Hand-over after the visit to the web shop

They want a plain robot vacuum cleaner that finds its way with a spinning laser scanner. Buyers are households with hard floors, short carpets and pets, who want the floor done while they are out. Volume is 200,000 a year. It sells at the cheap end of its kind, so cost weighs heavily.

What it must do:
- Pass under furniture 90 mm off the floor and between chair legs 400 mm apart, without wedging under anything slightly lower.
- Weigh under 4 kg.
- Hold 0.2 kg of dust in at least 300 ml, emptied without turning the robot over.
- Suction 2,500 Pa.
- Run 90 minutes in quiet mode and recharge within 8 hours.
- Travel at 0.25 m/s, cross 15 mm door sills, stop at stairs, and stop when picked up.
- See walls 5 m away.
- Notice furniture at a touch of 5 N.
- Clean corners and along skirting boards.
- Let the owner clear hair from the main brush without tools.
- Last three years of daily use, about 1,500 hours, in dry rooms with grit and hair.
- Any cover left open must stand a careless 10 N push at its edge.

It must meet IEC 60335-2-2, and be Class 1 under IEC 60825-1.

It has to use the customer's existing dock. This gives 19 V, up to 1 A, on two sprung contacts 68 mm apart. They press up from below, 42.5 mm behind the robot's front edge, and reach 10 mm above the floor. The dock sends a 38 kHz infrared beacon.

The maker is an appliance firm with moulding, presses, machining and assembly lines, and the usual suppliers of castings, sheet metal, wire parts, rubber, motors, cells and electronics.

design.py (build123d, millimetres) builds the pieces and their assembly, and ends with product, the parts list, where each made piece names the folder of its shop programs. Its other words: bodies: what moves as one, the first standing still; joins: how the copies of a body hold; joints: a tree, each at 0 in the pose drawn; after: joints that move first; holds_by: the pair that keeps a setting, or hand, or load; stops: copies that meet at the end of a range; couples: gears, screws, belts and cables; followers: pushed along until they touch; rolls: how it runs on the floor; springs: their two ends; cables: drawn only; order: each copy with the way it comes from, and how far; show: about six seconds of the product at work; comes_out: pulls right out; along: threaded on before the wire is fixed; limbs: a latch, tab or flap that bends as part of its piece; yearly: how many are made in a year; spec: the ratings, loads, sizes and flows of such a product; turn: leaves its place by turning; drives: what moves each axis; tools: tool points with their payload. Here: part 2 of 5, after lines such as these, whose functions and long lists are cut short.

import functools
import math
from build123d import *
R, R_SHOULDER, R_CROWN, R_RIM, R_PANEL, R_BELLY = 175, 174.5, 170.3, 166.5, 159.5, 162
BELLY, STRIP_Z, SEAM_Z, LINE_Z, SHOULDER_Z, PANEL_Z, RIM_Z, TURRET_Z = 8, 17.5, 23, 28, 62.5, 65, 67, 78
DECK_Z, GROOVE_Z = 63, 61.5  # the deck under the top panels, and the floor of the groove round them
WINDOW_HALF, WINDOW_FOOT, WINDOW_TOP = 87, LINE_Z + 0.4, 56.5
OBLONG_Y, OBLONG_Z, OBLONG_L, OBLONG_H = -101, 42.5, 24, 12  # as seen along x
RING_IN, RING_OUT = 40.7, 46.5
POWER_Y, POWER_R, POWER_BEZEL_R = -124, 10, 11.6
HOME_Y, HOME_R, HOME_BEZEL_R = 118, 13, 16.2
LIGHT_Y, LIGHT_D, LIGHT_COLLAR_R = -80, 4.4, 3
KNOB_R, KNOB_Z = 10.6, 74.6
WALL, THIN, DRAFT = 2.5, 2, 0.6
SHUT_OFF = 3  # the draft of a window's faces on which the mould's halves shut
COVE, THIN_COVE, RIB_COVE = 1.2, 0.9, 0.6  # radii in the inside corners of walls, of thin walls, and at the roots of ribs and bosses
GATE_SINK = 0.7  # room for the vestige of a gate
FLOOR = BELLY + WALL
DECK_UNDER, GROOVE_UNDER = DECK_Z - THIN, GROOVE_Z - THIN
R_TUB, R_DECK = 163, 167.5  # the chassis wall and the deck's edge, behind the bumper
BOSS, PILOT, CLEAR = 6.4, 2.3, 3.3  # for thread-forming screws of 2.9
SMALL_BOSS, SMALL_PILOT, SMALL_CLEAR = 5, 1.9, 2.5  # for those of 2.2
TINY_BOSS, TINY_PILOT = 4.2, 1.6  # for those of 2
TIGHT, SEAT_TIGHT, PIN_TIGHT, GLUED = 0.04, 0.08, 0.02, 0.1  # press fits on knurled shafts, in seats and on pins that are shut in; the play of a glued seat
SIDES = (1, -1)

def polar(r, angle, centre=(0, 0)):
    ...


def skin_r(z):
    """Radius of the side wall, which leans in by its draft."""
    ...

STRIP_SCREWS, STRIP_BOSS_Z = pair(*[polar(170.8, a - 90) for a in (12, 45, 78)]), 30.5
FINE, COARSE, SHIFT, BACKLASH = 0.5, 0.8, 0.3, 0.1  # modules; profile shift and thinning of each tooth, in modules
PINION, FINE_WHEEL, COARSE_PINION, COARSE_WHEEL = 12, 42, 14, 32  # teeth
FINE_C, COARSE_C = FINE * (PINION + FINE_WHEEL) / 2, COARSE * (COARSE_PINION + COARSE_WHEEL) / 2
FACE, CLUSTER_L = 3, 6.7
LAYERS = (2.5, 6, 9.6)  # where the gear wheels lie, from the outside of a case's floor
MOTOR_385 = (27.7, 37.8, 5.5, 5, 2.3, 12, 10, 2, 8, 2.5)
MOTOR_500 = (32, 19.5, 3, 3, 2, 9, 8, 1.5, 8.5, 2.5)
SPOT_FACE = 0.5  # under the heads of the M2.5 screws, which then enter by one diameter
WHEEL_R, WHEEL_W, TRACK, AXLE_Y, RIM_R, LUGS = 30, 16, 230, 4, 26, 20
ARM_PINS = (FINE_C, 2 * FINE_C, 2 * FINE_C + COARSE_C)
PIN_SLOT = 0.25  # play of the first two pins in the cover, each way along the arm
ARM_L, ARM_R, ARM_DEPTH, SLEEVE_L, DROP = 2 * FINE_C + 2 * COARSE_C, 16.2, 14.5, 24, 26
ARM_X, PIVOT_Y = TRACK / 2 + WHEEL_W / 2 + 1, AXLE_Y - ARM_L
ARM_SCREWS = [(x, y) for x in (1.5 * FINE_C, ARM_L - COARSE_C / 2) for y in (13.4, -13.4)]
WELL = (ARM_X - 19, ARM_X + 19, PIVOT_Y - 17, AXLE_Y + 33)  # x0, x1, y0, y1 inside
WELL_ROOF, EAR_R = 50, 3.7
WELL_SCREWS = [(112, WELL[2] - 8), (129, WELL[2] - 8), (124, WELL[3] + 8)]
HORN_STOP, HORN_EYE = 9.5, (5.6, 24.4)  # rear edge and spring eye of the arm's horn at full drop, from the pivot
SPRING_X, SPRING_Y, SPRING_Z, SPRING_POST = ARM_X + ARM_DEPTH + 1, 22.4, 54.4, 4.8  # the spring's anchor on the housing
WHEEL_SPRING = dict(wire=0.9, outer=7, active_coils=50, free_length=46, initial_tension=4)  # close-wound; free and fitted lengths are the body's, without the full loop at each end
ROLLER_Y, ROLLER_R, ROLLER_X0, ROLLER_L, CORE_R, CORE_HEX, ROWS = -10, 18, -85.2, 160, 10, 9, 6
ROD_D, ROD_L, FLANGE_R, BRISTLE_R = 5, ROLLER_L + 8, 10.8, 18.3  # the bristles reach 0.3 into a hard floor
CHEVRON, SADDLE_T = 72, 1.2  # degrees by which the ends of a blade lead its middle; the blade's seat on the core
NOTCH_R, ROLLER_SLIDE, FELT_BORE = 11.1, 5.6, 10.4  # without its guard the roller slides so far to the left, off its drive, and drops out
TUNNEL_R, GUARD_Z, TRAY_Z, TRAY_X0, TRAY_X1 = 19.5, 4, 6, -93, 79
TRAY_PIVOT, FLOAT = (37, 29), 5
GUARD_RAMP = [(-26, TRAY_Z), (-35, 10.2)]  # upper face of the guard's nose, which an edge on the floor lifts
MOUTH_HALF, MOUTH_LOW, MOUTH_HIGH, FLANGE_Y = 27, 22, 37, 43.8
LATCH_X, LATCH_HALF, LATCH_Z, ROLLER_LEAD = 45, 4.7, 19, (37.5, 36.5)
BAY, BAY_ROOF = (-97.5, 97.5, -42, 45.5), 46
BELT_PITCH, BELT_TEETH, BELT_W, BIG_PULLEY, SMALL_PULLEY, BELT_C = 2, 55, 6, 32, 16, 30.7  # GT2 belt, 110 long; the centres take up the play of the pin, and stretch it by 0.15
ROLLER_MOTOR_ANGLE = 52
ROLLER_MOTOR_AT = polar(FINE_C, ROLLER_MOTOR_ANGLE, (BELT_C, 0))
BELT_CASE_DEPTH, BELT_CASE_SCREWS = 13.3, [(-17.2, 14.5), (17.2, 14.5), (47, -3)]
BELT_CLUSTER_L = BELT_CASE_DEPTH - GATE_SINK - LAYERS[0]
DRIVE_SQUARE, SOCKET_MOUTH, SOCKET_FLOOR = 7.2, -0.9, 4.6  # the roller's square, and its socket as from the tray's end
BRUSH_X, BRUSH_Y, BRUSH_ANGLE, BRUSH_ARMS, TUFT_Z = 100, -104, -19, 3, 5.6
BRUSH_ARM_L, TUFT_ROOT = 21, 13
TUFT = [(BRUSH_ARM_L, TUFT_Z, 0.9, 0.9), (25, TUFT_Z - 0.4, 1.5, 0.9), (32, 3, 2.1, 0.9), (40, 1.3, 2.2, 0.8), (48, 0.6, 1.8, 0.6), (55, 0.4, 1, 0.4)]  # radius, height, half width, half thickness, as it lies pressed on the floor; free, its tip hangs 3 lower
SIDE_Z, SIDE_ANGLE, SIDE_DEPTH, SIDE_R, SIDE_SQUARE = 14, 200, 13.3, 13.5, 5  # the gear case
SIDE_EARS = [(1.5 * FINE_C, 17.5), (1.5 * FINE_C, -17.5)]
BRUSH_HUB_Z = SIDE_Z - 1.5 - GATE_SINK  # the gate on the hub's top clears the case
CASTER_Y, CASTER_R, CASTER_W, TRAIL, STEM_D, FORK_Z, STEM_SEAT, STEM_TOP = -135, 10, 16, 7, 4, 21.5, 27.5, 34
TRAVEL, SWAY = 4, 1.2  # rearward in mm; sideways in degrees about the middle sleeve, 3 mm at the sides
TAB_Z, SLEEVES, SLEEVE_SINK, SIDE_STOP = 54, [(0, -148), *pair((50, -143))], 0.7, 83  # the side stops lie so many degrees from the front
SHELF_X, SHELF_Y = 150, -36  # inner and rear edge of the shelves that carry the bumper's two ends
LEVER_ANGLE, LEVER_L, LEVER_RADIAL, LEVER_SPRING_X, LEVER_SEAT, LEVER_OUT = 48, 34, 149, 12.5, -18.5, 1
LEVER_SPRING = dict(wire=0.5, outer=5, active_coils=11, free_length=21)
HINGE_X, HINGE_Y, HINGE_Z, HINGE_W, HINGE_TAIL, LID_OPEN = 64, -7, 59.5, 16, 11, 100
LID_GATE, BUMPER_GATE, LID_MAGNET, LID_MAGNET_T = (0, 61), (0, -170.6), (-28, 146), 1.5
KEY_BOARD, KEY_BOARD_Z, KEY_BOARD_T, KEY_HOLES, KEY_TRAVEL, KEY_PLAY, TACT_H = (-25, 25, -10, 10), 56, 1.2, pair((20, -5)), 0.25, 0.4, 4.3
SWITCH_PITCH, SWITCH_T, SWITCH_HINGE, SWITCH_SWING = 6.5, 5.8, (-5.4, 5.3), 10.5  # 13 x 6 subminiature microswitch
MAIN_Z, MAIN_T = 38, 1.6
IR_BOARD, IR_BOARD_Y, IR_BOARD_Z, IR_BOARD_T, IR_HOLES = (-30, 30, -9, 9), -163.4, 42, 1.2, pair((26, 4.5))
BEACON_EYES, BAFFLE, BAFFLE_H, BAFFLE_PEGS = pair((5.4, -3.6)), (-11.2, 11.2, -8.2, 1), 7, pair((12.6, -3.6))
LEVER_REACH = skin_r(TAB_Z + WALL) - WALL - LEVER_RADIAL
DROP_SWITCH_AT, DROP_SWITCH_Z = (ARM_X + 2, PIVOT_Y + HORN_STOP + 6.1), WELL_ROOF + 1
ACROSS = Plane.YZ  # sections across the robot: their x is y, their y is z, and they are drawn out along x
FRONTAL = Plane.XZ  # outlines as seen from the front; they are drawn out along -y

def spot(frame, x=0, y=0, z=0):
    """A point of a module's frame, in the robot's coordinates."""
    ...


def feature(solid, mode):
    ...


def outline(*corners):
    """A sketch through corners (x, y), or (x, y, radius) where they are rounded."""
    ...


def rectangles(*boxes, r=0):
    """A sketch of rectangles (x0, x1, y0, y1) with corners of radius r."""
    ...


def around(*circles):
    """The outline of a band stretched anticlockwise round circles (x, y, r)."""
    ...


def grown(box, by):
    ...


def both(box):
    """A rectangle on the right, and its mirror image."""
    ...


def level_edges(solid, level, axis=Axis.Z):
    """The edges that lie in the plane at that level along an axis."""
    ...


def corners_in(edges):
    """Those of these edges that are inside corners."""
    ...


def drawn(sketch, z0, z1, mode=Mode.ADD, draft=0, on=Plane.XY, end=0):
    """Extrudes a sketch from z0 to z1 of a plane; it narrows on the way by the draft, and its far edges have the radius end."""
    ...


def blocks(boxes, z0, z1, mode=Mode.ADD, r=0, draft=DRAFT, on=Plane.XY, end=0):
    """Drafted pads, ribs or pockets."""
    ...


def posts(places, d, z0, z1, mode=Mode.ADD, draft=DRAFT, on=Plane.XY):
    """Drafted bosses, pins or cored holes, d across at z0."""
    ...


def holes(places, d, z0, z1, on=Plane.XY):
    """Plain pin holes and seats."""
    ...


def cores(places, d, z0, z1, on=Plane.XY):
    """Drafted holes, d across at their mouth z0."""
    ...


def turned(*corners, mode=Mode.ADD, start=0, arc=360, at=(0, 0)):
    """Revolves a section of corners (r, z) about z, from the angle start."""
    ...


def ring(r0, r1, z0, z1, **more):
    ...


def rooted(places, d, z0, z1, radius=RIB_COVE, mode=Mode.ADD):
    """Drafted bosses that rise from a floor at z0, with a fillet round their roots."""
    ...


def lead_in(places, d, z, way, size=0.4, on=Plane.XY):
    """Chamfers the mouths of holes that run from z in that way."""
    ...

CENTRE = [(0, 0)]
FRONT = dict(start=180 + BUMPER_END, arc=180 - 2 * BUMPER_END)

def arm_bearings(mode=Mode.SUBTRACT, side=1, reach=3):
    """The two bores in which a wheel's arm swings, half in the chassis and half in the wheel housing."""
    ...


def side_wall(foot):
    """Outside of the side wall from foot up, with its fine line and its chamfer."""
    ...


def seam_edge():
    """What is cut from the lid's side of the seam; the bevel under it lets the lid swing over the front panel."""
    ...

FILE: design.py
def make_hinge_arm():
    """A goose neck about its pivot; x is rearward and y is up. The pins on its tail stop on ribs of the chassis"""
    under, inside, outside, pins = DECK_Z - HINGE_Z, 9.2, 13.2, [(0, 0), (-HINGE_TAIL, 0)]
    with BuildSketch() as section:
        Circle(outside)
        Circle(inside, mode=Mode.SUBTRACT)
        add(outline((0, 0), *[polar(20, angle) for angle in (-LID_OPEN, -45, 14)]), mode=Mode.INTERSECT)
        add(Rot(0, 0, -LID_OPEN) * outline((0, -2), (inside + 1, 0), (outside, 0), (outside - 1, under - 0.8), (3, under - 0.8), (0, 2)))
        add(rectangles((inside, 22 - HINGE_Y, under - 4, under)))
        add(rectangles((-HINGE_TAIL, 0, -2, 2)))
        with Locations(*pins):
            Circle(2.2)
    with BuildPart() as arm:
        for side in SIDES:
            drawn(section.sketch, 0, side * HINGE_W / 2, draft=DRAFT)
            posts(pins, 4, side * HINGE_W / 2, side * (HINGE_W / 2 + 4))
    return arm.part


def make_ring_half():
    with BuildPart() as half:
        turned((RING_IN, DECK_Z + 0.1), (RING_IN + 2.1, DECK_Z + 0.1), (RING_IN + 2.15, DECK_Z + 1), (RING_OUT, DECK_Z + 1), (RING_OUT, PANEL_Z, 0.3), (RING_IN + 0.05, PANEL_Z, 0.3))
        seam_edge()
    return half.part


BEZEL_FOOT = DECK_Z + 0.6  # its gate clears the deck


def bezel(button_r, bezel_r):
    with BuildPart() as part:
        turned((button_r + 0.2, BEZEL_FOOT), (bezel_r - 0.4, BEZEL_FOOT), (bezel_r - 0.4, DECK_Z + 1), (bezel_r, DECK_Z + 1), (bezel_r, PANEL_Z + 0.1, 0.25), (button_r + 0.2, PANEL_Z + 0.1, 0.25))
    return part.part


def make_power_bezel():
    return bezel(POWER_R, POWER_BEZEL_R)


def make_home_bezel():
    return bezel(HOME_R, HOME_BEZEL_R)


def button(r):
    """A cap whose stem stands on the switch; its collar has play under the deck, so that no tolerance presses the switch"""
    stem, collar = KEY_BOARD_Z + KEY_BOARD_T + TACT_H, DECK_UNDER - KEY_PLAY
    with BuildPart() as cap:
        turned((0, PANEL_Z), (r - 0.05, PANEL_Z, 0.4), (r, collar), (r + 1.4, collar), (r + 1.4, collar - 1.1), (r - 1.4, collar - 1.1),
               (r - 1.5, PANEL_Z - 1.8, 0.6), (1.3, PANEL_Z - 1.8, 0.5), (1.2, stem), (0, stem))
    return cap.part


def make_power_button():
    return button(POWER_R)


def make_home_button():
    return button(HOME_R)


def make_light_guide():
    foot = MAIN_Z + MAIN_T + 8
    with BuildPart() as guide:
        turned((0, foot), (1.7, foot), (LIGHT_D / 2 + 0.15, DECK_Z), (LIGHT_COLLAR_R, DECK_Z), (LIGHT_COLLAR_R, DECK_Z + 1.05), (LIGHT_D / 2, DECK_Z + 1.05), (LIGHT_D / 2, PANEL_Z + 0.2, 0.4), (0, PANEL_Z + 0.2))
    return guide.part


def make_knob():
    """The all-round window of the dock receiver. The cone inside, which sends the beam down"""
    seat = RIM_Z + 0.3
    with BuildPart() as knob:
        turned((0, KNOB_Z), (KNOB_R - 0.1, KNOB_Z, 1), (KNOB_R, KNOB_Z - 3.6, 1.2), (8.8, KNOB_Z - 4.3), (8.6, KNOB_Z - 5.8), (6.9, KNOB_Z - 6.6), (6.7, seat), (5.03, seat), (4.96, GROOVE_Z),
               (3.6, GROOVE_Z), (3.45, KNOB_Z - 2), (0.4, KNOB_Z - 4.4), (0, KNOB_Z - 4.4))
    return knob.part


# ================================================================ Bumper
def skin_shell(outer, inner, level=None):
    """The side wall between two depths under the skin; upright, if the radius at one level is to hold."""
    return turned(*[(skin_r(level or z) - depth, z) for depth, z in ((outer, SEAM_Z), (outer, SHOULDER_Z), (inner, SHOULDER_Z), (inner, SEAM_Z))], mode=Mode.PRIVATE, start=90)


def window_prism(inset):
    low, top, half = LINE_Z + inset - 0.15, WINDOW_TOP - inset, WINDOW_HALF - inset
    return drawn(outline((-half, low), (half, low), (half, top, 2), (-half, top, 2)), 130, 220, Mode.PRIVATE, on=FRONTAL)


def oblong_prism(inset, side=1):
    box = grown((OBLONG_Y - OBLONG_L / 2, OBLONG_Y + OBLONG_L / 2, OBLONG_Z - OBLONG_H / 2, OBLONG_Z + OBLONG_H / 2), -inset)
    return drawn(rectangles(box, r=4.5 - inset), side * 110, side * 220, Mode.PRIVATE, on=ACROSS)


def bumper_windows():
    """Rebate and opening of the front window and of the right and left oblong windows."""
    rebate, through = skin_shell(-60, 1.4), skin_shell(-60, WALL + 0.5)
    return [(window_prism(0) & rebate) + (window_prism(3.6) & through), *[(oblong_prism(0, side) & skin_shell(-60, 1.4, OBLONG_Z)) + (oblong_prism(1.3, side) & through) for side in SIDES]]


@functools.cache
def make_bumper():
    with BuildPart() as tabs:  # slotted guide tabs
        blocks([(x - 9, x + 9, -R - 9, y + 9) for x, y in SLEEVES], TAB_Z, TAB_Z + WALL, r=8.5, draft=0)
        ring(R_TUB - 1, R, TAB_Z, TAB_Z + WALL, start=-110, arc=40)
        ring(R_DECK + 0.5, R, TAB_Z, TAB_Z + WALL, start=-133, arc=86)  # stiffens the rail over the window
        for side in SIDES:  # a shelf at each end slides between the chassis wall and a rib of the deck
            drawn(outline((side * SHELF_X, -90), (side * R, -90), (side * R, SHELF_Y), (side * (SHELF_X + 1), SHELF_Y, 3)), TAB_Z, TAB_Z + WALL)
        posts(CENTRE, 2 * skin_r(TAB_Z) - 3.6, TAB_Z, TAB_Z + WALL, Mode.INTERSECT, 0)
        for x, y in SLEEVES:
            swing = abs(x) * math.radians(SWAY)
            drawn(around((x, y - TRAVEL + 0.2 - swing / 3, 3.2), (x, y - 0.2 + swing, 3.2)), TAB_Z, TAB_Z + WALL, Mode.SUBTRACT)
    with BuildPart() as bumper:
        turned(*side_wall(SEAM_Z + 0.4), (R_RIM, 63.8), (170, 63.8), (R_SHOULDER - WALL, GROOVE_Z + 0.3), (R - WALL, SEAM_Z), (R - 0.4, SEAM_Z), **FRONT)
        add(tabs.part)
        fillet([e for z in (TAB_Z, TAB_Z + WALL) for e in corners_in(level_edges(bumper, z))], THIN_COVE)
        posts([*STRIP_SCREWS, BUMPER_GATE], SMALL_BOSS, SEAM_Z, STRIP_BOSS_Z)  # the strip's bosses and the sprue's pad
        cores(STRIP_SCREWS, SMALL_PILOT, SEAM_Z, STRIP_BOSS_Z - 1.2)
        add(bumper_windows(), mode=Mode.SUBTRACT)
    return bumper.part


def make_bumper_strip():
    with BuildPart() as strip:
        turned((R, SEAM_Z), (R - 0.2, STRIP_Z, 1.5), (R_DECK + 0.2, STRIP_Z), (R_DECK + 0.2, STRIP_Z + THIN), (R - WALL - 0.1, STRIP_Z + THIN), (R - WALL, SEAM_Z), **FRONT)
        posts(STRIP_SCREWS, 6.7, STRIP_Z + 0.5, SEAM_Z)
        cores(STRIP_SCREWS, 4.6, STRIP_Z, SEAM_Z - 1.5)
        holes(STRIP_SCREWS, SMALL_CLEAR, STRIP_Z, SEAM_Z)
    return strip.part


def make_front_window():
    bosses = [(x, IR_BOARD_Z + z) for x, z in IR_HOLES]
    with BuildPart() as window:
        add(window_prism(0.35) & skin_shell(0.05, 1.4))
        add(window_prism(3.75) & skin_shell(1, WALL))
        split(bisect_by=Plane.XY.offset(WINDOW_FOOT))  # the gate under this edge lies in the bumper's fine line
        posts(bosses, SMALL_BOSS, R - 3, IR_BOARD_T - IR_BOARD_Y, on=FRONTAL)  # they carry the sensor board
        holes(bosses, SMALL_PILOT, IR_BOARD_T - IR_BOARD_Y, R - 3.6, FRONTAL)
    return window.part


def make_beacon_baffle():
    """Two black cells round the pair of docking receivers, so that each sees the beacon only from its own side; z is ahead"""
    x0, x1, y0, y1 = BAFFLE
    with BuildPart() as baffle:
        blocks([BAFFLE], 0, BAFFLE_H, r=1.5)
        drawn(around(*[(x, y, 2.2) for x, y in BAFFLE_PEGS]), 0, 1.5)
        blocks(both((0.7, x1 - 1.4, y0 + 1.4, y1 - 1.4)), 0, BAFFLE_H, Mode.SUBTRACT, r=0.5)
        posts(BAFFLE_PEGS, 2 - GLUED, 0, -IR_BOARD_T, draft=0)
    return baffle.part


WALL_SENSOR, WALL_SENSOR_X = (OBLONG_Y - 5, OBLONG_Y + 5, OBLONG_Z - 2.7, OBLONG_Z + 2.7), 135.2


def make_oblong_window():
    """As it sits on the right. Turned over, it is the left one."""
    with BuildPart() as window:
        add(oblong_prism(0.45) & skin_shell(0.2, 1.4, OBLONG_Z))
        add(oblong_prism(1.42) & skin_shell(1, WALL, OBLONG_Z))
        y0, y1, z0, z1 = WALL_SENSOR
        room = (y0 - RIB_COVE, y1 + RIB_COVE, z0, z1)  # the sensor is glued by its top and bottom, clear of the socket's round corners
        add(blocks([grown(room, 1.6)], WALL_SENSOR_X + 15, WALL_SENSOR_X - 5, Mode.PRIVATE, r=2.1, on=ACROSS) & skin_shell(1.6, 30, OBLONG_Z))  # its socket
        socket = blocks([grown(room, 0.09)], WALL_SENSOR_X - 6, WALL_SENSOR_X + 15, Mode.PRIVATE, r=0.9, on=ACROSS) & skin_shell(WALL - 0.1, 40, OBLONG_Z)
        floor = socket.faces().filter_by(GeomType.CYLINDER).sort_by(SortBy.AREA)[-1]
        add(socket.fillet(RIB_COVE, floor.edges()), mode=Mode.SUBTRACT)
    return window.part


def make_sleeve():
    """Guides a bumper tab, or is the pivot of a bump lever"""
    with BuildPart() as sleeve:
        turned((CLEAR / 2, SLEEVE_SINK), (2.85, SLEEVE_SINK), (2.9, 0), (6.5, 0), (6.5, 1.5), (3, 1.5), (3, 4.1), (2.7, 4.4), (CLEAR / 2, 4.4))
    return sleeve.part


def make_bump_lever():
    """Its nose follows the bumper, and its heel works the switch"""
    x = LEVER_SPRING_X
    with BuildPart() as lever:
        with BuildSketch(Plane.XY.offset(-WALL / 2)):
            Circle(5.2)
            add(outline((0, -2.5), (LEVER_L + 2.5, -2.5, 4), (LEVER_L + 2, LEVER_REACH - 2), (LEVER_L - 2, LEVER_REACH - 2), (LEVER_L - 2.5, 2.5, 3), (0, 2.5)))
            add(outline((x - 1.4, 0), (x - 1.4, -8, 0.8), (x + 1.4, -8, 0.8), (x + 1.4, 0)))  # tongue inside the spring
            with Locations((LEVER_L, LEVER_REACH - 2.05)):
                Circle(2.05)
            with Locations((26, -3)):
                Circle(1.5)
            Circle(3.12, mode=Mode.SUBTRACT)
        extrude(amount=WALL)
    return lever.part


def coil(spring, length):
    with BuildPart() as tube:
        ring(spring["outer"] / 2 - spring["wire"], spring["outer"] / 2, 0, length)
    return tube.part


LEVER_SPRING_L = -LEVER_SEAT - 2.5


def make_lever_spring():
    return coil(LEVER_SPRING, LEVER_SPRING_L)


# ================================================================ Gears
@functools.cache
def gear_outline(module, teeth):
    """Involute teeth of 20 degrees, one of them on +x. Pinions are shifted out, and their wheels in by as much."""
    shift, pressure = SHIFT if teeth < 17 else -SHIFT, math.radians(20)
    root, base, tip = module * (teeth / 2 - 1.25 + shift), module * teeth / 2 * math.cos(pressure), module * (teeth / 2 + 0.95 + shift)

    def half(r):
        roll = math.acos(min(base / r, 1))
        return math.degrees((math.pi / 2 + 2 * shift * math.tan(pressure) - BACKLASH) / teeth + math.tan(pressure) - pressure - math.tan(roll) + roll)

    flank, edges = (base, 0.6 * base + 0.4 * tip, tip), []
    for k in range(teeth):
        angle = 360 * k / teeth
        up, down = [polar(r, angle - half(r)) for r in flank], [polar(r, angle + half(r)) for r in flank[::-1]]
        gap = polar(root, angle + half(base) + 0.1 * 180 / teeth), polar(root, angle + 360 / teeth - half(base) - 0.1 * 180 / teeth)
        edges += [Edge.make_three_point_arc(*up), Edge.make_line(up[-1], down[0]), Edge.make_three_point_arc(*down),
                  Edge.make_line(down[-1], gap[0]), Edge.make_line(*gap), Edge.make_line(gap[1], polar(base, angle + 360 / teeth - half(base)))]
    return Face(Wire(edges))


def meshed(angle, teeth, other, toward):
    """The angle of a gear of other teeth that lies in the direction toward from one that stands at angle."""
    return toward + 180 - 180 / other - (angle - toward) * teeth / other


def pinion(shaft):
    with BuildPart() as gear:
        drawn(gear_outline(FINE, PINION), 0, FACE + 0.6)
        holes(CENTRE, shaft - TIGHT, 0, FACE + 0.6)
        lead_in(CENTRE, shaft - TIGHT, 0, 1, 0.2)
    return gear.part


def make_drive_pinion():
    return pinion(MOTOR_385[4])


def make_side_pinion():
    return pinion(MOTOR_500[4])


def cluster(wheel, small, face, length, pin):
    """A gear wheel with the next stage's pinion on its face."""
    with BuildPart() as gear:
        drawn(gear_outline(*wheel), 0, face)
        drawn(gear_outline(*small), face, length)
        ring(pin / 2 + 2, wheel[0] * (wheel[1] / 2 - 1.55) - 1.6, 0, face - 2, mode=Mode.SUBTRACT)
        holes(CENTRE, pin + 0.1, 0, length)
        lead_in(CENTRE, pin + 0.1, 0, 1, 0.3)
    return gear.part


def make_first_cluster():
    return cluster((FINE, FINE_WHEEL), (FINE, PINION), FACE, CLUSTER_L, 2)


def make_upper_side_cluster():
    """The same shape in nylon, which runs between acetal gears"""
    return make_first_cluster()


def make_second_cluster():
    return cluster((FINE, FINE_WHEEL), (COARSE, COARSE_PINION), FACE, ARM_DEPTH - 0.5 - LAYERS[1], 3)


def make_third_cluster():
    return cluster((COARSE, COARSE_WHEEL), (COARSE, COARSE_PINION), ARM_DEPTH - 0.5 - LAYERS[2], ARM_DEPTH - 0.5 - LAYERS[0], 3)


def motor_seat(at, motor, angle, z0, z1):
    """The hole that centres a motor's boss, and those of its two screws; the motor stands on z0."""
    screws = [polar(side * motor[8], angle, at) for side in SIDES]
    holes([at], motor[6] + 0.1, z0, z1)
    holes(screws, motor[9] + 0.3, z0, z1)
    if motor[9] > 2:
        holes(screws, 5.4, z1, z1 + math.copysign(SPOT_FACE, z0 - z1))


# ================================================================ Wheel modules
# The arm's frame: the origin on the pivot at the case's inner face, x toward the axle, z outward.
def two_flats(d, across):
    with BuildSketch() as sketch:
        Circle(d / 2)
        Rectangle(d + 1, across, mode=Mode.INTERSECT)
    return sketch.sketch


def arm_outline(r):
    return around((0, 0, r), (ARM_L, 0, r))


def make_gear_case():
    first, second, third = ([(x, 0)] for x in ARM_PINS)
    axle = [(ARM_L, 0)]
    with BuildPart() as case:
        drawn(arm_outline(ARM_R - 0.05), 0, ARM_DEPTH, draft=DRAFT)
        drawn(arm_outline(ARM_R - 2), ARM_DEPTH, THIN, Mode.SUBTRACT, DRAFT)
        posts(ARM_SCREWS, SMALL_BOSS, 1, ARM_DEPTH)
        fillet(corners_in(level_edges(case, THIN)), THIN_COVE)
        sleeve = rooted(CENTRE, 2 * ARM_R - 0.1, 0, -SLEEVE_L, THIN_COVE, Mode.PRIVATE)  # the sleeve round the motor is the inner pivot
        add(sleeve & drawn(arm_outline(ARM_R - 0.05), 0, -SLEEVE_L, Mode.PRIVATE))
        blocks([(14.6, 19.5, -0.9, 0.9)], 0, WELL[0] + 0.3 - ARM_X)  # and this rib keeps the arm from sliding inward
        drawn(Face(Wire.make_circle(MOTOR_385[0] / 2 + 0.4)), -SLEEVE_L, 0, Mode.SUBTRACT, DRAFT, end=THIN_COVE)
        rooted(axle, 20.4, 0, -7, THIN_COVE)
        posts(first, 4.4, 1, LAYERS[0] - 0.1)
        posts(second, 4.9, 1, LAYERS[1] - 0.1)
        posts(third, 6, 1, LAYERS[0] - 0.1)
        posts(second + third, 5.6, 1, -1.2)  # they close the pins' holes
        holes(axle, 16 - SEAT_TIGHT, THIN, -5.5)  # seat of a 688 bearing, which the output gear shuts in
        lead_in(axle, 16 - SEAT_TIGHT, THIN, -1)
        holes(axle, 14, -5.5, -7)
        holes(first, 2 - PIN_TIGHT, 0, ARM_DEPTH)
        holes(second + third, 3 - PIN_TIGHT, 0, ARM_DEPTH)
        cores(ARM_SCREWS, SMALL_PILOT, ARM_DEPTH, 5)
        motor_seat((0, 0), MOTOR_385, 90, 0, THIN)
    return case.part


def dropped(x, y):
    """A point of the arm, given where it lies at full drop."""
    return spot(Rot(0, 0, DROP), x, y)[:2]


def pin_slot(x, width):
    return around((x - PIN_SLOT, 0, width / 2), (x + PIN_SLOT, 0, width / 2))


def make_right_gear_cover():
    first, second, third = ([(x, 0)] for x in ARM_PINS)
    axle, face, first_end = [(ARM_L, 0)], ARM_DEPTH + THIN, LAYERS[0] + CLUSTER_L + 0.1
    horn = [(HORN_STOP, 10), (HORN_STOP, 28.3), (2, 28.3), (-6, 12)]
    rib = [(HORN_STOP, 19), (HORN_STOP, 27), (HORN_STOP - 1.8, 27), (HORN_STOP - 1.8, 19)]
    with BuildPart() as cover:
        drawn(arm_outline(ARM_R), ARM_DEPTH, face)
        drawn(outline(*[(*dropped(*c), 2) if c[1] > 20 else dropped(*c) for c in horn]), ARM_DEPTH, face)
        drawn(outline(*[dropped(*c) for c in rib]), face - 1, 5.5, draft=DRAFT)  # stops the drop, and works the drop switch
        posts(CENTRE, 12, face - 1, WELL[1] - 0.3 - ARM_X)
        posts(CENTRE, 8, face - 1, WELL[1] + 3 - ARM_X, draft=0)  # outer pivot
        cores(CENTRE, 4.4, ARM_DEPTH, WELL[1] + 1.2 - ARM_X)
        posts(axle, 12, face - 1, face + 1.6)
        posts(second + third, 6, ARM_DEPTH - 0.4, face + 0.8)
        posts(first, 4.8, face - 1, first_end)
        for start, at in ((120, (0, 0)), (-60, axle[0])):  # lips that locate it in the case
            ring(ARM_R - 3.3, ARM_R - 2.1, ARM_DEPTH - 0.45 if start < 0 else ARM_DEPTH - 1.5, face - 1, start=start, arc=120, at=at)
        holes(axle, 8.2, ARM_DEPTH - 1, face + 0.3)
        holes(third, 3 - PIN_TIGHT, 0, face - 0.3)  # this pin locates the cover
        lead_in(third, 3, ARM_DEPTH - 0.4, 1, 0.3)
        for x, d, mouth, floor in ((ARM_PINS[0], 2.1, first_end, ARM_DEPTH + 0.2), (ARM_PINS[1], 3.05, ARM_DEPTH - 0.4, face - 0.3)):  # the others lie in slots, whose flanks take the teeth's push
            drawn(pin_slot(x, d), mouth, floor, Mode.SUBTRACT)
            drawn(pin_slot(x, d + 0.5), mouth, mouth + 0.35, Mode.SUBTRACT, 45)
        holes(ARM_SCREWS, SMALL_CLEAR, ARM_DEPTH, face)
        holes([dropped(*HORN_EYE)], 2.4, ARM_DEPTH, face)
    return cover.part


def make_left_gear_cover():
    right = make_right_gear_cover()
    with BuildPart() as cover:
        add(mirror(right, Plane.XZ, mode=Mode.PRIVATE))
    return cover.part


def make_output_gear():
    with BuildPart() as gear:
        drawn(gear_outline(COARSE, COARSE_WHEEL), LAYERS[0] + 0.2, LAYERS[1] + FACE)
        cores(CENTRE, 18.8, LAYERS[1] + FACE, LAYERS[0] + 2.8)
        turned((0, -6), (4 + TIGHT / 4, -6), (4 + TIGHT / 4, -0.5), (5.1, -0.5), (5.2, 3), (4.7, 3), (4.5, ARM_DEPTH - 0.2), (4, ARM_DEPTH - 0.2), (4, ARM_DEPTH + 1.6), (3.6, ARM_DEPTH + 2), (0, ARM_DEPTH + 2))
        drawn(two_flats(7.9, 6), -6, -12.5, draft=DRAFT)
        cores(CENTRE, 4.8, ARM_DEPTH + 2, -2.5)
        cores(CENTRE, PILOT, -12.5, -4)
    return gear.part


WHEEL_MIDDLE = -1 - WHEEL_W / 2
RIM = [(RIM_R - 0.1, -1 - WHEEL_W), (RIM_R, WHEEL_MIDDLE), (RIM_R - 0.1, -1)]


def tyre_keys(mode):
    """Ten ribs on the rim, round which the tyre is moulded."""
    keys = [blocks([(RIM_R - 1, RIM_R + 0.9, -1, 1)], WHEEL_MIDDLE, WHEEL_MIDDLE + side * (WHEEL_W / 2 - 2), Mode.PRIVATE) for side in SIDES]
    add([Rot(0, 0, 36 * k) * key for k in range(10) for key in keys], mode=mode)


def make_wheel_hub():
    """About the axle, at its place in the arm's frame."""
    inner, outer = RIM[0][1], RIM[-1][1]
    with BuildPart() as hub:
        turned((CLEAR / 2, -15), (8, -15), (10, inner), *RIM, (RIM_R - 2.1, outer), (RIM_R - 2.3, inner + 2.2, 1), (11, inner + 2.2), (9, -12.8), (6.2, -12.8), (6.1, -7.3), (5.2, -7.3), (5.1, -5.5), (CLEAR / 2, -5.5))
        with PolarLocations(0, 6):
            blocks([(5.8, RIM_R - 1.5, -0.8, 0.8)], inner + 2.1, -8)
        tyre_keys(Mode.ADD)
        drawn(two_flats(8, 6.1), -6.2, -12.5 - GATE_SINK, Mode.SUBTRACT, DRAFT)  # its floor clears the gate on the axle's end
        holes(CENTRE, 8.2, -5.5, -6.2)
    return hub.part


def make_tyre():
    inner, outer = RIM[0][1], RIM[-1][1]
    with BuildPart() as tyre:
        turned(*RIM[::-1], (WHEEL_R, inner, 1), (WHEEL_R, outer, 1))
        for start, z in ((90 / LUGS, inner), (270 / LUGS, outer)):  # staggered lugs
            with PolarLocations(0, LUGS, start):
                blocks([(WHEEL_R - 1.5, WHEEL_R + 1, -1.6, 1.6)], z, WHEEL_MIDDLE, Mode.SUBTRACT)
        tyre_keys(Mode.SUBTRACT)
    return tyre.part


def wheel_arch(wall, mode):
    """The tower over the wheel's crown, which the deck closes."""
    low = rectangles(grown((WELL[0] + 0.5, ARM_X + 0.5, AXLE_Y - 28.2, AXLE_Y + 28.2), wall), r=1 + wall)
    high = rectangles(grown((WELL[0] + 0.7, ARM_X + 0.3, AXLE_Y - 14, AXLE_Y + 14), wall), r=1 + wall)
    return feature(loft([Pos(0, 0, WELL_ROOF - THIN - 1) * low, Pos(0, 0, DECK_UNDER - 0.2) * high], mode=Mode.PRIVATE), mode)

def make_right_wheel_housing():
    x, y = DROP_SWITCH_AT
    pins = [(x + end * SWITCH_PITCH / 2, y) for end in SIDES]
    with BuildPart() as housing:
        blocks([grown(WELL, WALL)], WHEEL_R, WELL_ROOF, r=6)
        wheel_arch(2.2, Mode.ADD)
        fillet(corners_in(level_edges(housing, WELL_ROOF)).group_by(Axis.X)[-1], THIN_COVE)
        for ex, ey in WELL_SCREWS:
            drawn(around((ex, ey, EAR_R), (ex, ey + math.copysign(6, -ey), EAR_R)), WHEEL_R, WHEEL_R + WALL)
        blocks([WELL], WHEEL_R, WELL_ROOF - THIN, Mode.SUBTRACT, r=3.5, end=COVE)
        wheel_arch(0, Mode.SUBTRACT)
        blocks([(ARM_X + 3, WELL[1] + 1, AXLE_Y - 6, AXLE_Y - 4)], WELL_ROOF - 1, WHEEL_R + ARM_R)  # the arm rests against this rib
        blocks([(ARM_X + 5, ARM_X + ARM_DEPTH + THIN + 0.6, PIVOT_Y - 13.5, PIVOT_Y + HORN_STOP)], WELL_ROOF - THIN, WELL_ROOF, Mode.SUBTRACT, draft=0)  # the horn's slot
        posts([(SPRING_X, SPRING_Y)], SPRING_POST, WELL_ROOF - 1, DECK_UNDER - 0.5)  # the deck keeps the spring's hook on it
        posts(pins, TINY_BOSS + 0.1, WELL_ROOF - 1, DROP_SWITCH_Z)  # the drop switch stands on a pin and a boss
        posts(pins[:1], 1.95, DROP_SWITCH_Z, DROP_SWITCH_Z + SWITCH_T / 2)
        posts(pins[1:], TINY_BOSS + 0.1, WELL_ROOF - 1, DROP_SWITCH_Z - 4.3)
        holes(pins[1:], TINY_PILOT, DROP_SWITCH_Z, DROP_SWITCH_Z - 4.3)
        arm_bearings()
        holes(WELL_SCREWS, CLEAR, WHEEL_R, WHEEL_R + WALL)
    return housing.part


def make_left_wheel_housing():
    right = make_right_wheel_housing()
    with BuildPart() as housing:
        add(mirror(right, Plane.YZ, mode=Mode.PRIVATE))
    return housing.part


SPRING_Y0 = PIVOT_Y + 0.4
WHEEL_SPRING_L = round(SPRING_Y - SPRING_POST / 2 - SPRING_Y0, 1)


def make_wheel_spring():
    return coil(WHEEL_SPRING, WHEEL_SPRING_L)


# ================================================================ Roller module
def drafted_profile(section, x0, x1, foot, mode=Mode.ADD, draft=DRAFT):
    """A section across the robot from x0 to x1, whose two end faces lean in by the draft from the height foot upward."""
    return feature(drawn(section, x0, x1, Mode.PRIVATE, on=ACROSS) & blocks([(x0, x1, -R, R)], foot, foot + 40, Mode.PRIVATE, draft=draft), mode)


def tunnel(r):
    """Section of the roller's tunnel: a half round on skirts that spread by their draft."""
    with BuildSketch() as section:
        with BuildLine():
            Polyline((ROLLER_Y - r, ROLLER_R), (ROLLER_Y - r - 0.15, TRAY_Z), (ROLLER_Y + r + 0.15, TRAY_Z), (ROLLER_Y + r, ROLLER_R))
            ThreePointArc((ROLLER_Y + r, ROLLER_R), (ROLLER_Y, ROLLER_R + r), (ROLLER_Y - r, ROLLER_R))
        make_face()
    return section.sketch


def end_notch(r):
    return outline((ROLLER_Y - r - 0.1, TRAY_Z), (ROLLER_Y + r + 0.1, TRAY_Z), (ROLLER_Y + r, ROLLER_R + r, r - 0.1), (ROLLER_Y - r, ROLLER_R + r, r - 0.1))


def tray_pockets():
    """All that is hollowed out of the tray from below."""
    room = drafted_profile(tunnel(TUNNEL_R), TRAY_X0 + 1.8, TRAY_X1 - 1.8, TRAY_Z, Mode.PRIVATE)
    left, *_, right = room.faces().sort_by(Axis.X)
    throat = (-MOUTH_HALF - 1.3, MOUTH_HALF + 1.3, ROLLER_Y, FLANGE_Y - THIN)
    return [
        room.fillet(THIN_COVE, [e for e in left.edges() + right.edges() if e.center().Z > TRAY_Z + 1]),
        blocks([throat], TRAY_Z, MOUTH_HIGH, Mode.PRIVATE, r=1.3, end=THIN_COVE),
        blocks([grown(throat, RIB_COVE)], TRAY_Z, TRAY_Z + 1, Mode.PRIVATE, r=1.3 + RIB_COVE, draft=45),  # leads the guard's ramp in, and clears its root
        drawn(end_notch(NOTCH_R), TRAY_X0, TRAY_X0 + 4, Mode.PRIVATE, on=ACROSS),
        drawn(end_notch(NOTCH_R), TRAY_X1 - 4, TRAY_X1, Mode.PRIVATE, on=ACROSS),
        drawn(outline(*GUARD_RAMP, (GUARD_RAMP[1][0] - 1, TRAY_Z)), TRAY_X0, TRAY_X1, Mode.PRIVATE, on=ACROSS),
    ]


MOUTH = (-MOUTH_HALF, MOUTH_HALF, MOUTH_LOW, MOUTH_HIGH - 0.2)
SKIRT, LEDGE = TUNNEL_R + THIN + 0.15, 1.1


def make_roller_tray():
    y, z = TRAY_PIVOT
    bosses = [(ROLLER_Y + u, ROLLER_R + v) for u, v in BELT_CASE_SCREWS[:2]]
    with BuildPart() as tray:
        drawn(tunnel(TUNNEL_R + THIN), TRAY_X0, TRAY_X1, on=ACROSS)
        blocks([(-MOUTH_HALF - 3.3, MOUTH_HALF + 3.3, ROLLER_Y - 1, FLANGE_Y - 0.5)], TRAY_Z, MOUTH_HIGH + THIN, r=1)  # duct to the bin
        drafted_profile(outline((FLANGE_Y - 2.4, TRAY_Z), (FLANGE_Y, TRAY_Z), (FLANGE_Y, MOUTH_HIGH + 5.5), (FLANGE_Y - 2, MOUTH_HIGH + 5.5)), -MOUTH_HALF - 8, MOUTH_HALF + 8, TRAY_Z)
        add(drafted_profile(outline((0, TRAY_Z), (y + 5, TRAY_Z), (y + 4.7, z + 5.5, 4), (0, z + 5.5)), TRAY_X0 - 1, TRAY_X0 + 2.8, TRAY_Z, Mode.PRIVATE).split(ACROSS.offset(TRAY_X0)))  # the left pivot's arm
        fillet(corners_in(tray.edges().filter_by(lambda e: e.length > 10 and e.center().Z < MOUTH_HIGH + THIN + 0.1)), THIN_COVE)
        posts([TRAY_PIVOT], 8.6, TRAY_X0 + 1, BAY[0] + 0.5, on=ACROSS)
        posts([TRAY_PIVOT], 6, TRAY_X0 + 1, BAY[0] - 2.2, draft=0, on=ACROSS)
        posts(bosses, BOSS, TRAY_X1 - 11, TRAY_X1, on=ACROSS)
        blocks(both((62, 72, ROLLER_Y - 30, ROLLER_Y - TUNNEL_R - 1)), FLOOR, FLOOR + THIN, r=1, draft=0)  # lugs that rest on the bottom cover
        blocks([(x - 6, x + 6, ROLLER_Y + way * (SKIRT - 1), ROLLER_Y + way * (SKIRT + LEDGE)) for x in (LATCH_X, -LATCH_X) for way in SIDES], TRAY_Z, LATCH_Z)  # ledges for the guard's latches
        for pocket in tray_pockets():
            add(pocket, mode=Mode.SUBTRACT)
        drawn(rectangles(MOUTH, r=2), -FLANGE_Y + 3, -FLANGE_Y, Mode.SUBTRACT, on=FRONTAL)
        cores(bosses, PILOT, TRAY_X1, TRAY_X1 - 9.5, ACROSS)
        cores([TRAY_PIVOT], 2.8, BAY[0] - 2.2, TRAY_X0, ACROSS)
    return tray.part


def guard_pockets(top=LATCH_Z):
    """Under the ramp, and the windows under the latches."""
    low, back = GUARD_Z - 2, SKIRT + LEDGE + 0.2
    hollow = drafted_profile(outline((7.4, low), (FLANGE_Y - 4.3, low), (FLANGE_Y - 4.5, MOUTH_LOW - 3.2), (7.5, GUARD_Z + 0.5)), -MOUTH_HALF + 1, MOUTH_HALF - 1, low, Mode.PRIVATE)
    windows = [(x - LATCH_HALF, x + LATCH_HALF, ROLLER_Y + way * (SKIRT - 1.1), ROLLER_Y + way * (back + 1)) for x in (LATCH_X, -LATCH_X) for way in SIDES]
    between_latches = blocks([(-R, R, ROLLER_Y - back, ROLLER_Y + back)], GUARD_Z, top, Mode.PRIVATE)
    return [hollow.fillet(THIN_COVE, hollow.edges() - level_edges(hollow, low)), blocks(windows, GUARD_Z, top, Mode.PRIVATE, draft=SHUT_OFF) & between_latches]


def make_roller_guard():
    (foot, _), (nose, top) = GUARD_RAMP
    rear, keeper = FLANGE_Y - 0.3, ROLLER_X0 - 4.85
    with BuildPart() as guard:
        drawn(outline((nose - 1, top), (nose - 1, top - 1.6), (foot - 0.5, GUARD_Z), (rear - 1.6, GUARD_Z), (rear, GUARD_Z + 0.8), (rear, TRAY_Z), *GUARD_RAMP), TRAY_X0 - 2.5, TRAY_X1 - 1.2, on=ACROSS)
        blocks([(-MOUTH_HALF - 1, MOUTH_HALF + 1, ROLLER_Y, FLANGE_Y - 2.5)], TRAY_Z, MOUTH_LOW, r=1)  # ramp up to the bin
        fillet(corners_in(level_edges(guard, TRAY_Z)).filter_by(lambda e: e.center().Y > foot + 1), RIB_COVE)
        drawn(outline((ROLLER_Y - 1, TRAY_Z), (5.5, TRAY_Z), (FLANGE_Y - 3, MOUTH_LOW), (ROLLER_Y - 1, MOUTH_LOW)), -R, R, Mode.SUBTRACT, on=ACROSS)
        tongue = outline((keeper + 0.04, TRAY_Z - 1), (keeper, TRAY_Z + 2.8), (keeper - 0.9, TRAY_Z + 4), (keeper - 1.9, TRAY_Z + 4), (keeper - 2, TRAY_Z - 1))
        drawn(tongue, -ROLLER_Y - 4, -ROLLER_Y + 4, on=FRONTAL)  # behind the bearing block, it keeps the roller's square home in its socket
        blocks([(ROLLER_X0 - 1, ROLLER_X0 + ROLLER_L + 1, ROLLER_Y - 15, ROLLER_Y + 15)], GUARD_Z, TRAY_Z, Mode.SUBTRACT, r=2, draft=0)  # the suction mouth
        inner = LEDGE - 0.1
        latch = [(inner + 1.45, LATCH_Z + 3.8), (inner + 0.5, LATCH_Z + 3.8), (0.15, LATCH_Z + 1.3), (0.15, LATCH_Z + 0.85), (inner, LATCH_Z)]
        for x in (LATCH_X, -LATCH_X):
            for way, root in ((1, TRAY_Z - 1), (-1, top - 1.8)):
                drafted_profile(outline(*[(ROLLER_Y + way * (SKIRT + u), z) for u, z in ((inner, root), (inner + 1.65, root), *latch)]), x - LATCH_HALF, x + LATCH_HALF, GUARD_Z, draft=SHUT_OFF)
        add(guard_pockets(), mode=Mode.SUBTRACT)
    return guard.part


LIP_SECTION = [(5.5, 0), (-2.5, 0), (-5.5, -3.3), (-4.8, -3.7), (-2, -1.2), (5.5, -1.2)]


def make_scraper_lip():
    with BuildPart() as lip:
        drawn(outline(*LIP_SECTION), 0, ROLLER_L)
    return lip.part


def belt_case_outline(inset):
    (fx, fy), _, (rx, ry) = BELT_CASE_SCREWS
    return around((0, 0, 13.5 - inset), (BELT_C, 0, 13.5 - inset), (rx, ry, 4.2 - inset), (*ROLLER_MOTOR_AT, 13.9 - inset), (fx, fy, 4.2 - inset))


def make_belt_case():
    """Its frame: the origin on the roller's axis at the tray's end, x rearward, y up, z outward."""
    idler = [(BELT_C, 0)]
    with BuildPart() as case:
        drawn(belt_case_outline(0), 0, BELT_CASE_DEPTH, draft=DRAFT)
        drawn(belt_case_outline(1.8), BELT_CASE_DEPTH, THIN, Mode.SUBTRACT, DRAFT, end=THIN_COVE)
        rooted(CENTRE, 25.4, THIN, 5.3)
        posts(CENTRE, 2 * NOTCH_R - 0.2, 1, SOCKET_MOUTH, draft=0)  # spigot into the tray
        rooted(BELT_CASE_SCREWS, BOSS + 0.2, THIN, BELT_CASE_DEPTH)
        posts(idler, 6, 1, LAYERS[0] - 0.1)
        holes(CENTRE, 21 - SEAT_TIGHT, 5.5, 0.5)  # seat of a 6801 bearing, which the pulley shuts in
        lead_in(CENTRE, 21 - SEAT_TIGHT, 5.3, -1)
        holes(CENTRE, 18.6, 1, -1)
        holes(idler, 3 - PIN_TIGHT, 0, 3)
        cores(BELT_CASE_SCREWS[:2], CLEAR + 0.1, BELT_CASE_DEPTH, 0)
        cores(BELT_CASE_SCREWS[2:], PILOT, BELT_CASE_DEPTH, THIN)
        motor_seat(ROLLER_MOTOR_AT, MOTOR_385, ROLLER_MOTOR_ANGLE + 90, 0, THIN)
    return case.part


def make_belt_cover():
    face, idler, pivot = BELT_CASE_DEPTH + THIN, [(BELT_C, 0)], [(TRAY_PIVOT[0] - ROLLER_Y, TRAY_PIVOT[1] - ROLLER_R)]
    with BuildPart() as cover:
        drawn(belt_case_outline(0.1), BELT_CASE_DEPTH, face)
        posts(CENTRE, 9, face - 1, face + GATE_SINK + 1.2)
        posts(idler, 6.4, face - 1, face + 2.1)
        posts(idler, 4.9, face - 1, LAYERS[0] + BELT_CLUSTER_L + 0.2)  # the small pulley bears on this boss, inside its gate
        posts(pivot, 8.6, face - 1, BAY[1] - 0.5 - TRAY_X1)
        posts(pivot, 6, face - 1, BAY[1] + 2.2 - TRAY_X1, draft=0)  # the tray's right pivot
        holes(pivot, 2.8, face, BAY[1] + 2.2 - TRAY_X1)
        holes(CENTRE, 5.2, BELT_CASE_DEPTH, face + GATE_SINK)  # its floor clears the gate on the pulley's journal
        holes(idler, 3 - PIN_TIGHT, 0, face + 0.9)
        lead_in(idler, 3, LAYERS[0] + BELT_CLUSTER_L + 0.2, 1, 0.3)
        holes(BELT_CASE_SCREWS, CLEAR, BELT_CASE_DEPTH, face)
    return cover.part


BIG_R, SMALL_R = (teeth * BELT_PITCH / (2 * math.pi) for teeth in (BIG_PULLEY, SMALL_PULLEY))
BELT_SLOPE = math.asin((BIG_R - SMALL_R) / BELT_C)
BELT_RUN = BELT_C * math.cos(BELT_SLOPE)
BIG_PULLEY_ANGLE = math.degrees(math.pi / 2 - BELT_SLOPE - BELT_PITCH / 2 / BIG_R)
SMALL_PULLEY_ANGLE = math.degrees(math.pi / 2 - BELT_SLOPE - (BELT_PITCH / 2 - BELT_RUN) / SMALL_R)


def pulley_outline(teeth):
    """GT2 teeth, with a groove on +x."""
    r = teeth * BELT_PITCH / (2 * math.pi) - 0.254
    mouth, edges = math.degrees(0.74 / r), []
    for k in range(teeth):
        angle = 360 * k / teeth
        edges += [Edge.make_three_point_arc(polar(r, angle - mouth), polar(r - 0.78, angle), polar(r, angle + mouth)), Edge.make_line(polar(r, angle + mouth), polar(r, angle + 360 / teeth - mouth))]
    return Face(Wire(edges))


def make_belt_cluster():
    with BuildPart() as gear:
        drawn(gear_outline(FINE, FINE_WHEEL), 0, FACE)
        drawn(pulley_outline(SMALL_PULLEY), FACE, BELT_CLUSTER_L)
        ring(3.5, 8.1, 0, 1, mode=Mode.SUBTRACT)
        holes(CENTRE, 3.1, 0, BELT_CASE_DEPTH)
        lead_in(CENTRE, 3.1, 0, 1, 0.3)
    return gear.part


def make_roller_pulley():
    """Its flange keeps the belt from the cover; the gear wheel of the small pulley is the flange on the other side."""
    end, half, journal = BELT_CASE_DEPTH - 0.3, DRIVE_SQUARE / 2 + 0.1, 6 + TIGHT / 4
    with BuildPart() as pulley:
        drawn(pulley_outline(BIG_PULLEY), LAYERS[1] - 0.1, end)
        ring(0, BIG_R + 0.9, LAYERS[1] + BELT_W + 0.1, end)
        cores(CENTRE, 14.8, end, 7.6)
        turned((0, SOCKET_MOUTH), (journal - 0.3, SOCKET_MOUTH), (journal, SOCKET_MOUTH + 0.4), (journal, 5.5), (7.3, 5.5), (7.3, 7), (3.1, 7), (3, end), (2.5, end), (2.5, end + 1.9), (2.2, end + 2.2), (0, end + 2.2))
        blocks([(-half, half, -half, half)], SOCKET_MOUTH, SOCKET_FLOOR, Mode.SUBTRACT, r=0.9, draft=0)  # the roller's square socket
        cores(CENTRE, 2.2, end + 2.2, SOCKET_FLOOR + 2)
    return pulley.part


def make_timing_belt():
    def point(s, height):
        """So far clockwise along the pitch line from the top of the big pulley, and so high over it."""
        wrap = SMALL_R * (math.pi - 2 * BELT_SLOPE)
        normal = 90 - math.degrees(BELT_SLOPE)
        if s < BELT_RUN:
            return polar(s, normal - 90, polar(BIG_R + height, normal))
        if s < BELT_RUN + wrap:
            return polar(SMALL_R + height, normal - math.degrees((s - BELT_RUN) / SMALL_R), (BELT_C, 0))
        if s < 2 * BELT_RUN + wrap:
            return polar(s - BELT_RUN - wrap, -normal - 90, polar(SMALL_R + height, -normal, (BELT_C, 0)))
        return polar(BIG_R + height, -normal - math.degrees((s - 2 * BELT_RUN - wrap) / BIG_R))

    tooth = [(-0.68, 0), (-0.48, 0.47), (-0.22, 0.7), (0.22, 0.7), (0.48, 0.47), (0.68, 0)]
    with BuildPart() as belt:
        drawn(around((0, 0, BIG_R + 0.38), (BELT_C, 0, SMALL_R + 0.38)), 0, BELT_W)
        drawn(outline(*[point((k + 0.5) * BELT_PITCH + u, -0.25 - depth) for k in range(BELT_TEETH) for u, depth in tooth]), 0, BELT_W, Mode.SUBTRACT)
    return belt.part


T_FOOT = [(6.5, -1.7), (7.9, -1.7), (7.9, -0.75), (CORE_R + 0.5, -0.75), (CORE_R + 0.5, 0.75), (7.9, 0.75), (7.9, 1.7), (6.5, 1.7)]


def hexagon(across):
    return outline(*[polar(across / math.sqrt(3), 30 + 60 * k) for k in range(6)])


def make_roller_core():
    with BuildPart() as core:
        with BuildSketch():
            Circle(CORE_R)
            add(hexagon(CORE_HEX), mode=Mode.SUBTRACT)
            with PolarLocations(0, ROWS):  # T-slots for blades and bristle strips
                add(rectangles((6.4, 8, -1.8, 1.8), (7, CORE_R + 1, -0.85, 0.85)), mode=Mode.SUBTRACT)
        extrude(amount=ROLLER_L)
    return core.part


def make_roller_blade():
    """A T-foot, a saddle that lies on the core, and a V-shaped fin whose ends lead, so that it sweeps the dirt to the throat in the middle."""
    middle = -ROLLER_X0
    fin = outline((CORE_R + 0.6, -0.8), (ROLLER_R - 0.1, -0.5), (ROLLER_R - 0.1, 0.5), (CORE_R + 0.6, 0.8))
    with BuildPart() as blade:
        drawn(outline(*T_FOOT), 0, ROLLER_L)
        ring(CORE_R, CORE_R + SADDLE_T, 0, ROLLER_L, start=-CHEVRON / 2 - 8, arc=CHEVRON + 16)
        for length in (-middle, ROLLER_L - middle):
            add(Solid.extrude_linear_with_rotation(Pos(0, 0, middle) * Rot(0, 0, -CHEVRON / 2) * fin, (0, 0, middle), (0, 0, length), math.copysign(CHEVRON, length)))
    return blade.part


def make_bristle_strip():
    with BuildPart() as strip:
        drawn(outline(*T_FOOT), 0, ROLLER_L)
        with Locations(*[(0, 0, 2.5 + 5 * k) for k in range(ROLLER_L // 5)]):
            add(Solid.make_cone(0.72, 1.9, BRISTLE_R - CORE_R - 0.2, Plane((CORE_R + 0.2, 0, 0), z_dir=(1, 0, 0))))
    return strip.part


def end_cap():
    """A flange that shuts the T-slots, a hub for the felt that keeps hair from the bearing, and a hexagon that is pressed on the rod and into the core."""
    posts(CENTRE, 2 * FLANGE_R, 0, THIN, draft=0)
    posts(CENTRE, FELT_BORE - GLUED, THIN, THIN + 0.9, draft=0)
    drawn(hexagon(CORE_HEX + SEAT_TIGHT), 0, -8)
    drawn(hexagon(CORE_HEX + SEAT_TIGHT), -8, -10, draft=12)
    holes(CENTRE, ROD_D - SEAT_TIGHT, -4.5, 0)
    posts(CENTRE, ROD_D + 0.6, -10, -4.5, Mode.SUBTRACT, 3)


def make_drive_cap():
    """Its square goes home on the floor of the pulley's socket."""
    half, tip = DRIVE_SQUARE / 2, TRAY_X1 + SOCKET_FLOOR - ROLLER_X0 - ROLLER_L
    with BuildPart() as cap:
        end_cap()
        blocks([(-half, half, -half, half)], THIN, tip - 0.5, r=1, draft=0)
        blocks([(-half, half, -half, half)], tip - 0.5, tip, r=1, draft=40)
        cores(CENTRE, 3.6, tip, THIN)
    return cap.part


def make_idle_cap():
    with BuildPart() as cap:
        end_cap()
        posts(CENTRE, 6.7, THIN, 3.2, draft=0)  # the bearing's shoulder
        holes(CENTRE, ROD_D - SEAT_TIGHT, 0, 3.2)
    return cap.part


def make_roller_rod():
    return dowel(ROD_D, ROD_L)


def make_felt_washer():
    with BuildPart() as washer:
        ring(FELT_BORE / 2, FLANGE_R - 0.3, 0, 1)
    return washer.part


def make_bearing_block():
    """Sits in the notch of the tray's left wall and stands on the guard, whose tongue lies behind its plate; y is up, z outward."""
    low, r = TRAY_Z - ROLLER_R, NOTCH_R - 0.15
    with BuildPart() as block:
        drawn(outline((-r, low), (r, low), (r, r, r - 0.1), (-r, r, r - 0.1)), 0, 6.6)
        drawn(outline((1.5 - r, low - 1), (r - 1.5, low - 1), (r - 1.5, r - 1.5, r - 1.8), (1.5 - r, r - 1.5, r - 1.8)), 6.6, 1.5, Mode.SUBTRACT, DRAFT)
        posts(CENTRE, 14.5, 1, 6.6)
        holes(CENTRE, 11 - SEAT_TIGHT, 0, 5)  # seat of a 685 bearing
        lead_in(CENTRE, 11 - SEAT_TIGHT, 0, 1, 0.3)
        holes(CENTRE, 9, 5, 5.5)
    return block.part


# ================================================================ Side brushes
# The drive's frame: the origin on the brush's axis under the case, x toward the motor.
SIDE_PINS, SIDE_MOTOR_X = [(FINE_C, 0), (2 * FINE_C, 0)], 3 * FINE_C


def side_outline(inset):
    return around((0, 0, SIDE_R - inset), (SIDE_MOTOR_X, 0, SIDE_R - inset))


def side_ears(z):
    drawn(around((*SIDE_EARS[0], 4), (*SIDE_EARS[1], 4)), z, z + THIN)
    holes(SIDE_EARS, CLEAR, z, z + THIN)


def make_side_case():
    with BuildPart() as case:
        drawn(side_outline(-0.1), SIDE_DEPTH, 0, draft=DRAFT, end=THIN_COVE + 1.8)
        side_ears(SIDE_DEPTH - THIN)
        drawn(side_outline(1.7), SIDE_DEPTH, THIN, Mode.SUBTRACT, DRAFT, end=THIN_COVE)
        posts(CENTRE, 11, LAYERS[0] - 0.1, -1.5, draft=0)
        posts(SIDE_PINS[:1], 4.4, 1, LAYERS[0] - 0.3)
        posts(SIDE_PINS[1:], 4.4, 1, LAYERS[1] - 0.3)
        holes(CENTRE, 7.4, -2, 3)
        lead_in(CENTRE, 7.4, LAYERS[0] - 0.1, -1, 0.3)
        holes(SIDE_PINS, 2 - PIN_TIGHT, 0, SIDE_DEPTH)
    return case.part


def make_side_cover():
    top = SIDE_DEPTH + THIN
    with BuildPart() as cover:
        drawn(side_outline(-0.1), SIDE_DEPTH, top)
        side_ears(SIDE_DEPTH)
        posts(CENTRE, 7.6, top - 1, LAYERS[2])
        posts(SIDE_PINS[:1], 4.4, top - 1, LAYERS[1] + FACE + 0.1)
        posts(SIDE_PINS[1:], 4.4, top - 1, LAYERS[1] + CLUSTER_L - 0.1)
        ring(SIDE_R - 3, SIDE_R - 1.8, SIDE_DEPTH - 1.5, top - 1, start=100, arc=160)  # lips that locate it in the case
        ring(SIDE_R - 3, SIDE_R - 1.8, SIDE_DEPTH - 1.5, top - 1, start=-55, arc=110, at=(SIDE_MOTOR_X, 0))
        holes(CENTRE, 4.4, 0, SIDE_DEPTH + 0.2)
        cores(CENTRE, 2.2, SIDE_DEPTH + 0.2, SIDE_DEPTH + 0.2 + GATE_SINK)  # clears the gate on the gear's journal
        holes(SIDE_PINS, 2.05, 0, SIDE_DEPTH + 1)
        motor_seat((SIDE_MOTOR_X, 0), MOTOR_500, 90, top, SIDE_DEPTH)
    return cover.part


def make_side_gear():
    """The output gear, with the square stub for the brush"""
    half, end = SIDE_SQUARE / 2, 7.5 - SIDE_Z
    with BuildPart() as gear:
        drawn(gear_outline(FINE, FINE_WHEEL), LAYERS[0], LAYERS[0] + FACE)
        ring(3.4, 8.1, LAYERS[0] + 2, LAYERS[0] + FACE, mode=Mode.SUBTRACT)
        turned((0, -1.7), (3.56, -1.7), (3.62, 3), (2.15, 3), (2.04, SIDE_DEPTH - 0.3), (1.8, SIDE_DEPTH), (0, SIDE_DEPTH))
        blocks([(-half, half, -half, half)], -1.7, end, r=0.6)
        cores(CENTRE, SMALL_PILOT, end, 3.5)
    return gear.part


def make_tuft():
    """A bundle of bristles: straight inside its arm, then sweeping down to the floor."""
    with BuildPart() as tuft:
        for x, z, wide, high in TUFT:
            with BuildSketch(Plane.YZ.offset(x)), Locations((0, z)):
                Ellipse(wide, high)
        loft()
        posts([(0, TUFT_Z)], 1.8, TUFT_ROOT, BRUSH_ARM_L, draft=0, on=ACROSS)
    return tuft.part


def make_side_brush():
    """A soft hub with three arms, moulded over the tufts. The hub is"""
    half, low, top = SIDE_SQUARE / 2 + 0.05, TUFT_Z - 1.8, TUFT_Z + 1.8
    with BuildPart() as brush:
        turned((SMALL_CLEAR / 2, TUFT_Z + 0.3), (2.5, TUFT_Z + 0.3), (2.6, low), (9, low), (11.5, TUFT_Z), (11, top), (5.5, top), (5.3, BRUSH_HUB_Z), (SMALL_CLEAR / 2, BRUSH_HUB_Z))
        with PolarLocations(0, BRUSH_ARMS):
            add(Solid.make_cone(1.75, 1.6, BRUSH_ARM_L - 8, Plane((8, 0, TUFT_Z), z_dir=(1, 0, 0))))
            holes([(0, TUFT_Z)], 1.8, TUFT_ROOT, BRUSH_ARM_L, ACROSS)
        blocks([(-half, half, -half, half)], SIDE_Z - 1.7, 7.5, Mode.SUBTRACT, r=0.5)
    return brush.part


# ================================================================ Caster
def axle_keyhole():
    """The axle snaps into this from below, and is pulled out with its roller to clear hair; the slit lets the jaws spread."""
    y, z, neck = TRAIL, CASTER_R, 1.2
    with BuildSketch() as keyhole:
        with Locations((y, z)):
            Circle(1.5 - SEAT_TIGHT / 2)
        add(outline((y - neck, z), (y - neck, z - 1.6), (y - 2.6, z - 5), (y + 2.6, z - 5), (y + neck, z - 1.6), (y + neck, z)))
        add(rectangles((y - 0.6, y + 0.6, z, z + 7.2), r=0.55))
    return keyhole.sketch


def make_caster_fork():
    x0, x1 = CASTER_W / 2 + 0.2, CASTER_W / 2 + 3.15
    with BuildPart() as fork:
        turned((0, FORK_Z), (16.8, FORK_Z), (17, FORK_Z - 4), (18.6, FORK_Z - 4), (18.5, FORK_Z + THIN, 1), (4.1, FORK_Z + THIN), (4, STEM_SEAT), (0, STEM_SEAT))
        cheek = outline((-12, FORK_Z + 1), (TRAIL - 4.5, CASTER_R - 3.2, 2), (TRAIL + 4.5, CASTER_R - 3.2, 1.5), (TRAIL + 6.5, FORK_Z + 1))
        for side in SIDES:
            add(drawn(cheek, side * x0, side * x1, Mode.PRIVATE, on=ACROSS) & blocks([(side * x0, side * x1, -20, 20)], FORK_Z + 1, 0, Mode.PRIVATE))
        drawn(axle_keyhole(), -x1, x1, Mode.SUBTRACT, on=ACROSS)
        holes(CENTRE, STEM_D - SEAT_TIGHT, FORK_Z, STEM_SEAT)
    return fork.part


def make_caster_roller():
    half = CASTER_W / 2
    with BuildPart() as roller:
        with BuildSketch(Plane.XZ):
            with BuildLine():
                ThreePointArc((CASTER_R - 1.6, -half), (CASTER_R, 0), (CASTER_R - 1.6, half))
                Polyline((CASTER_R - 1.6, half), (6.9, half), (6.7, 1.2), (3.6, 1.2), (3.4, half), (1.58, half), (1.58, -half), (3.4, -half), (3.6, -1.2), (6.7, -1.2), (6.9, -half), (CASTER_R - 1.6, -half))
            make_face()
        revolve(axis=Axis.Z)
    return roller.part


STEM_HEAD_D, STEM_HEAD_H, STEM_L = 7, 1.3, STEM_TOP + 2.6 - FORK_Z
STEM_GROOVE = (3.2, STEM_TOP + 0.1 - FORK_Z, STEM_TOP + 0.75 - FORK_Z)  # for an E-clip DIN 6799 3.2
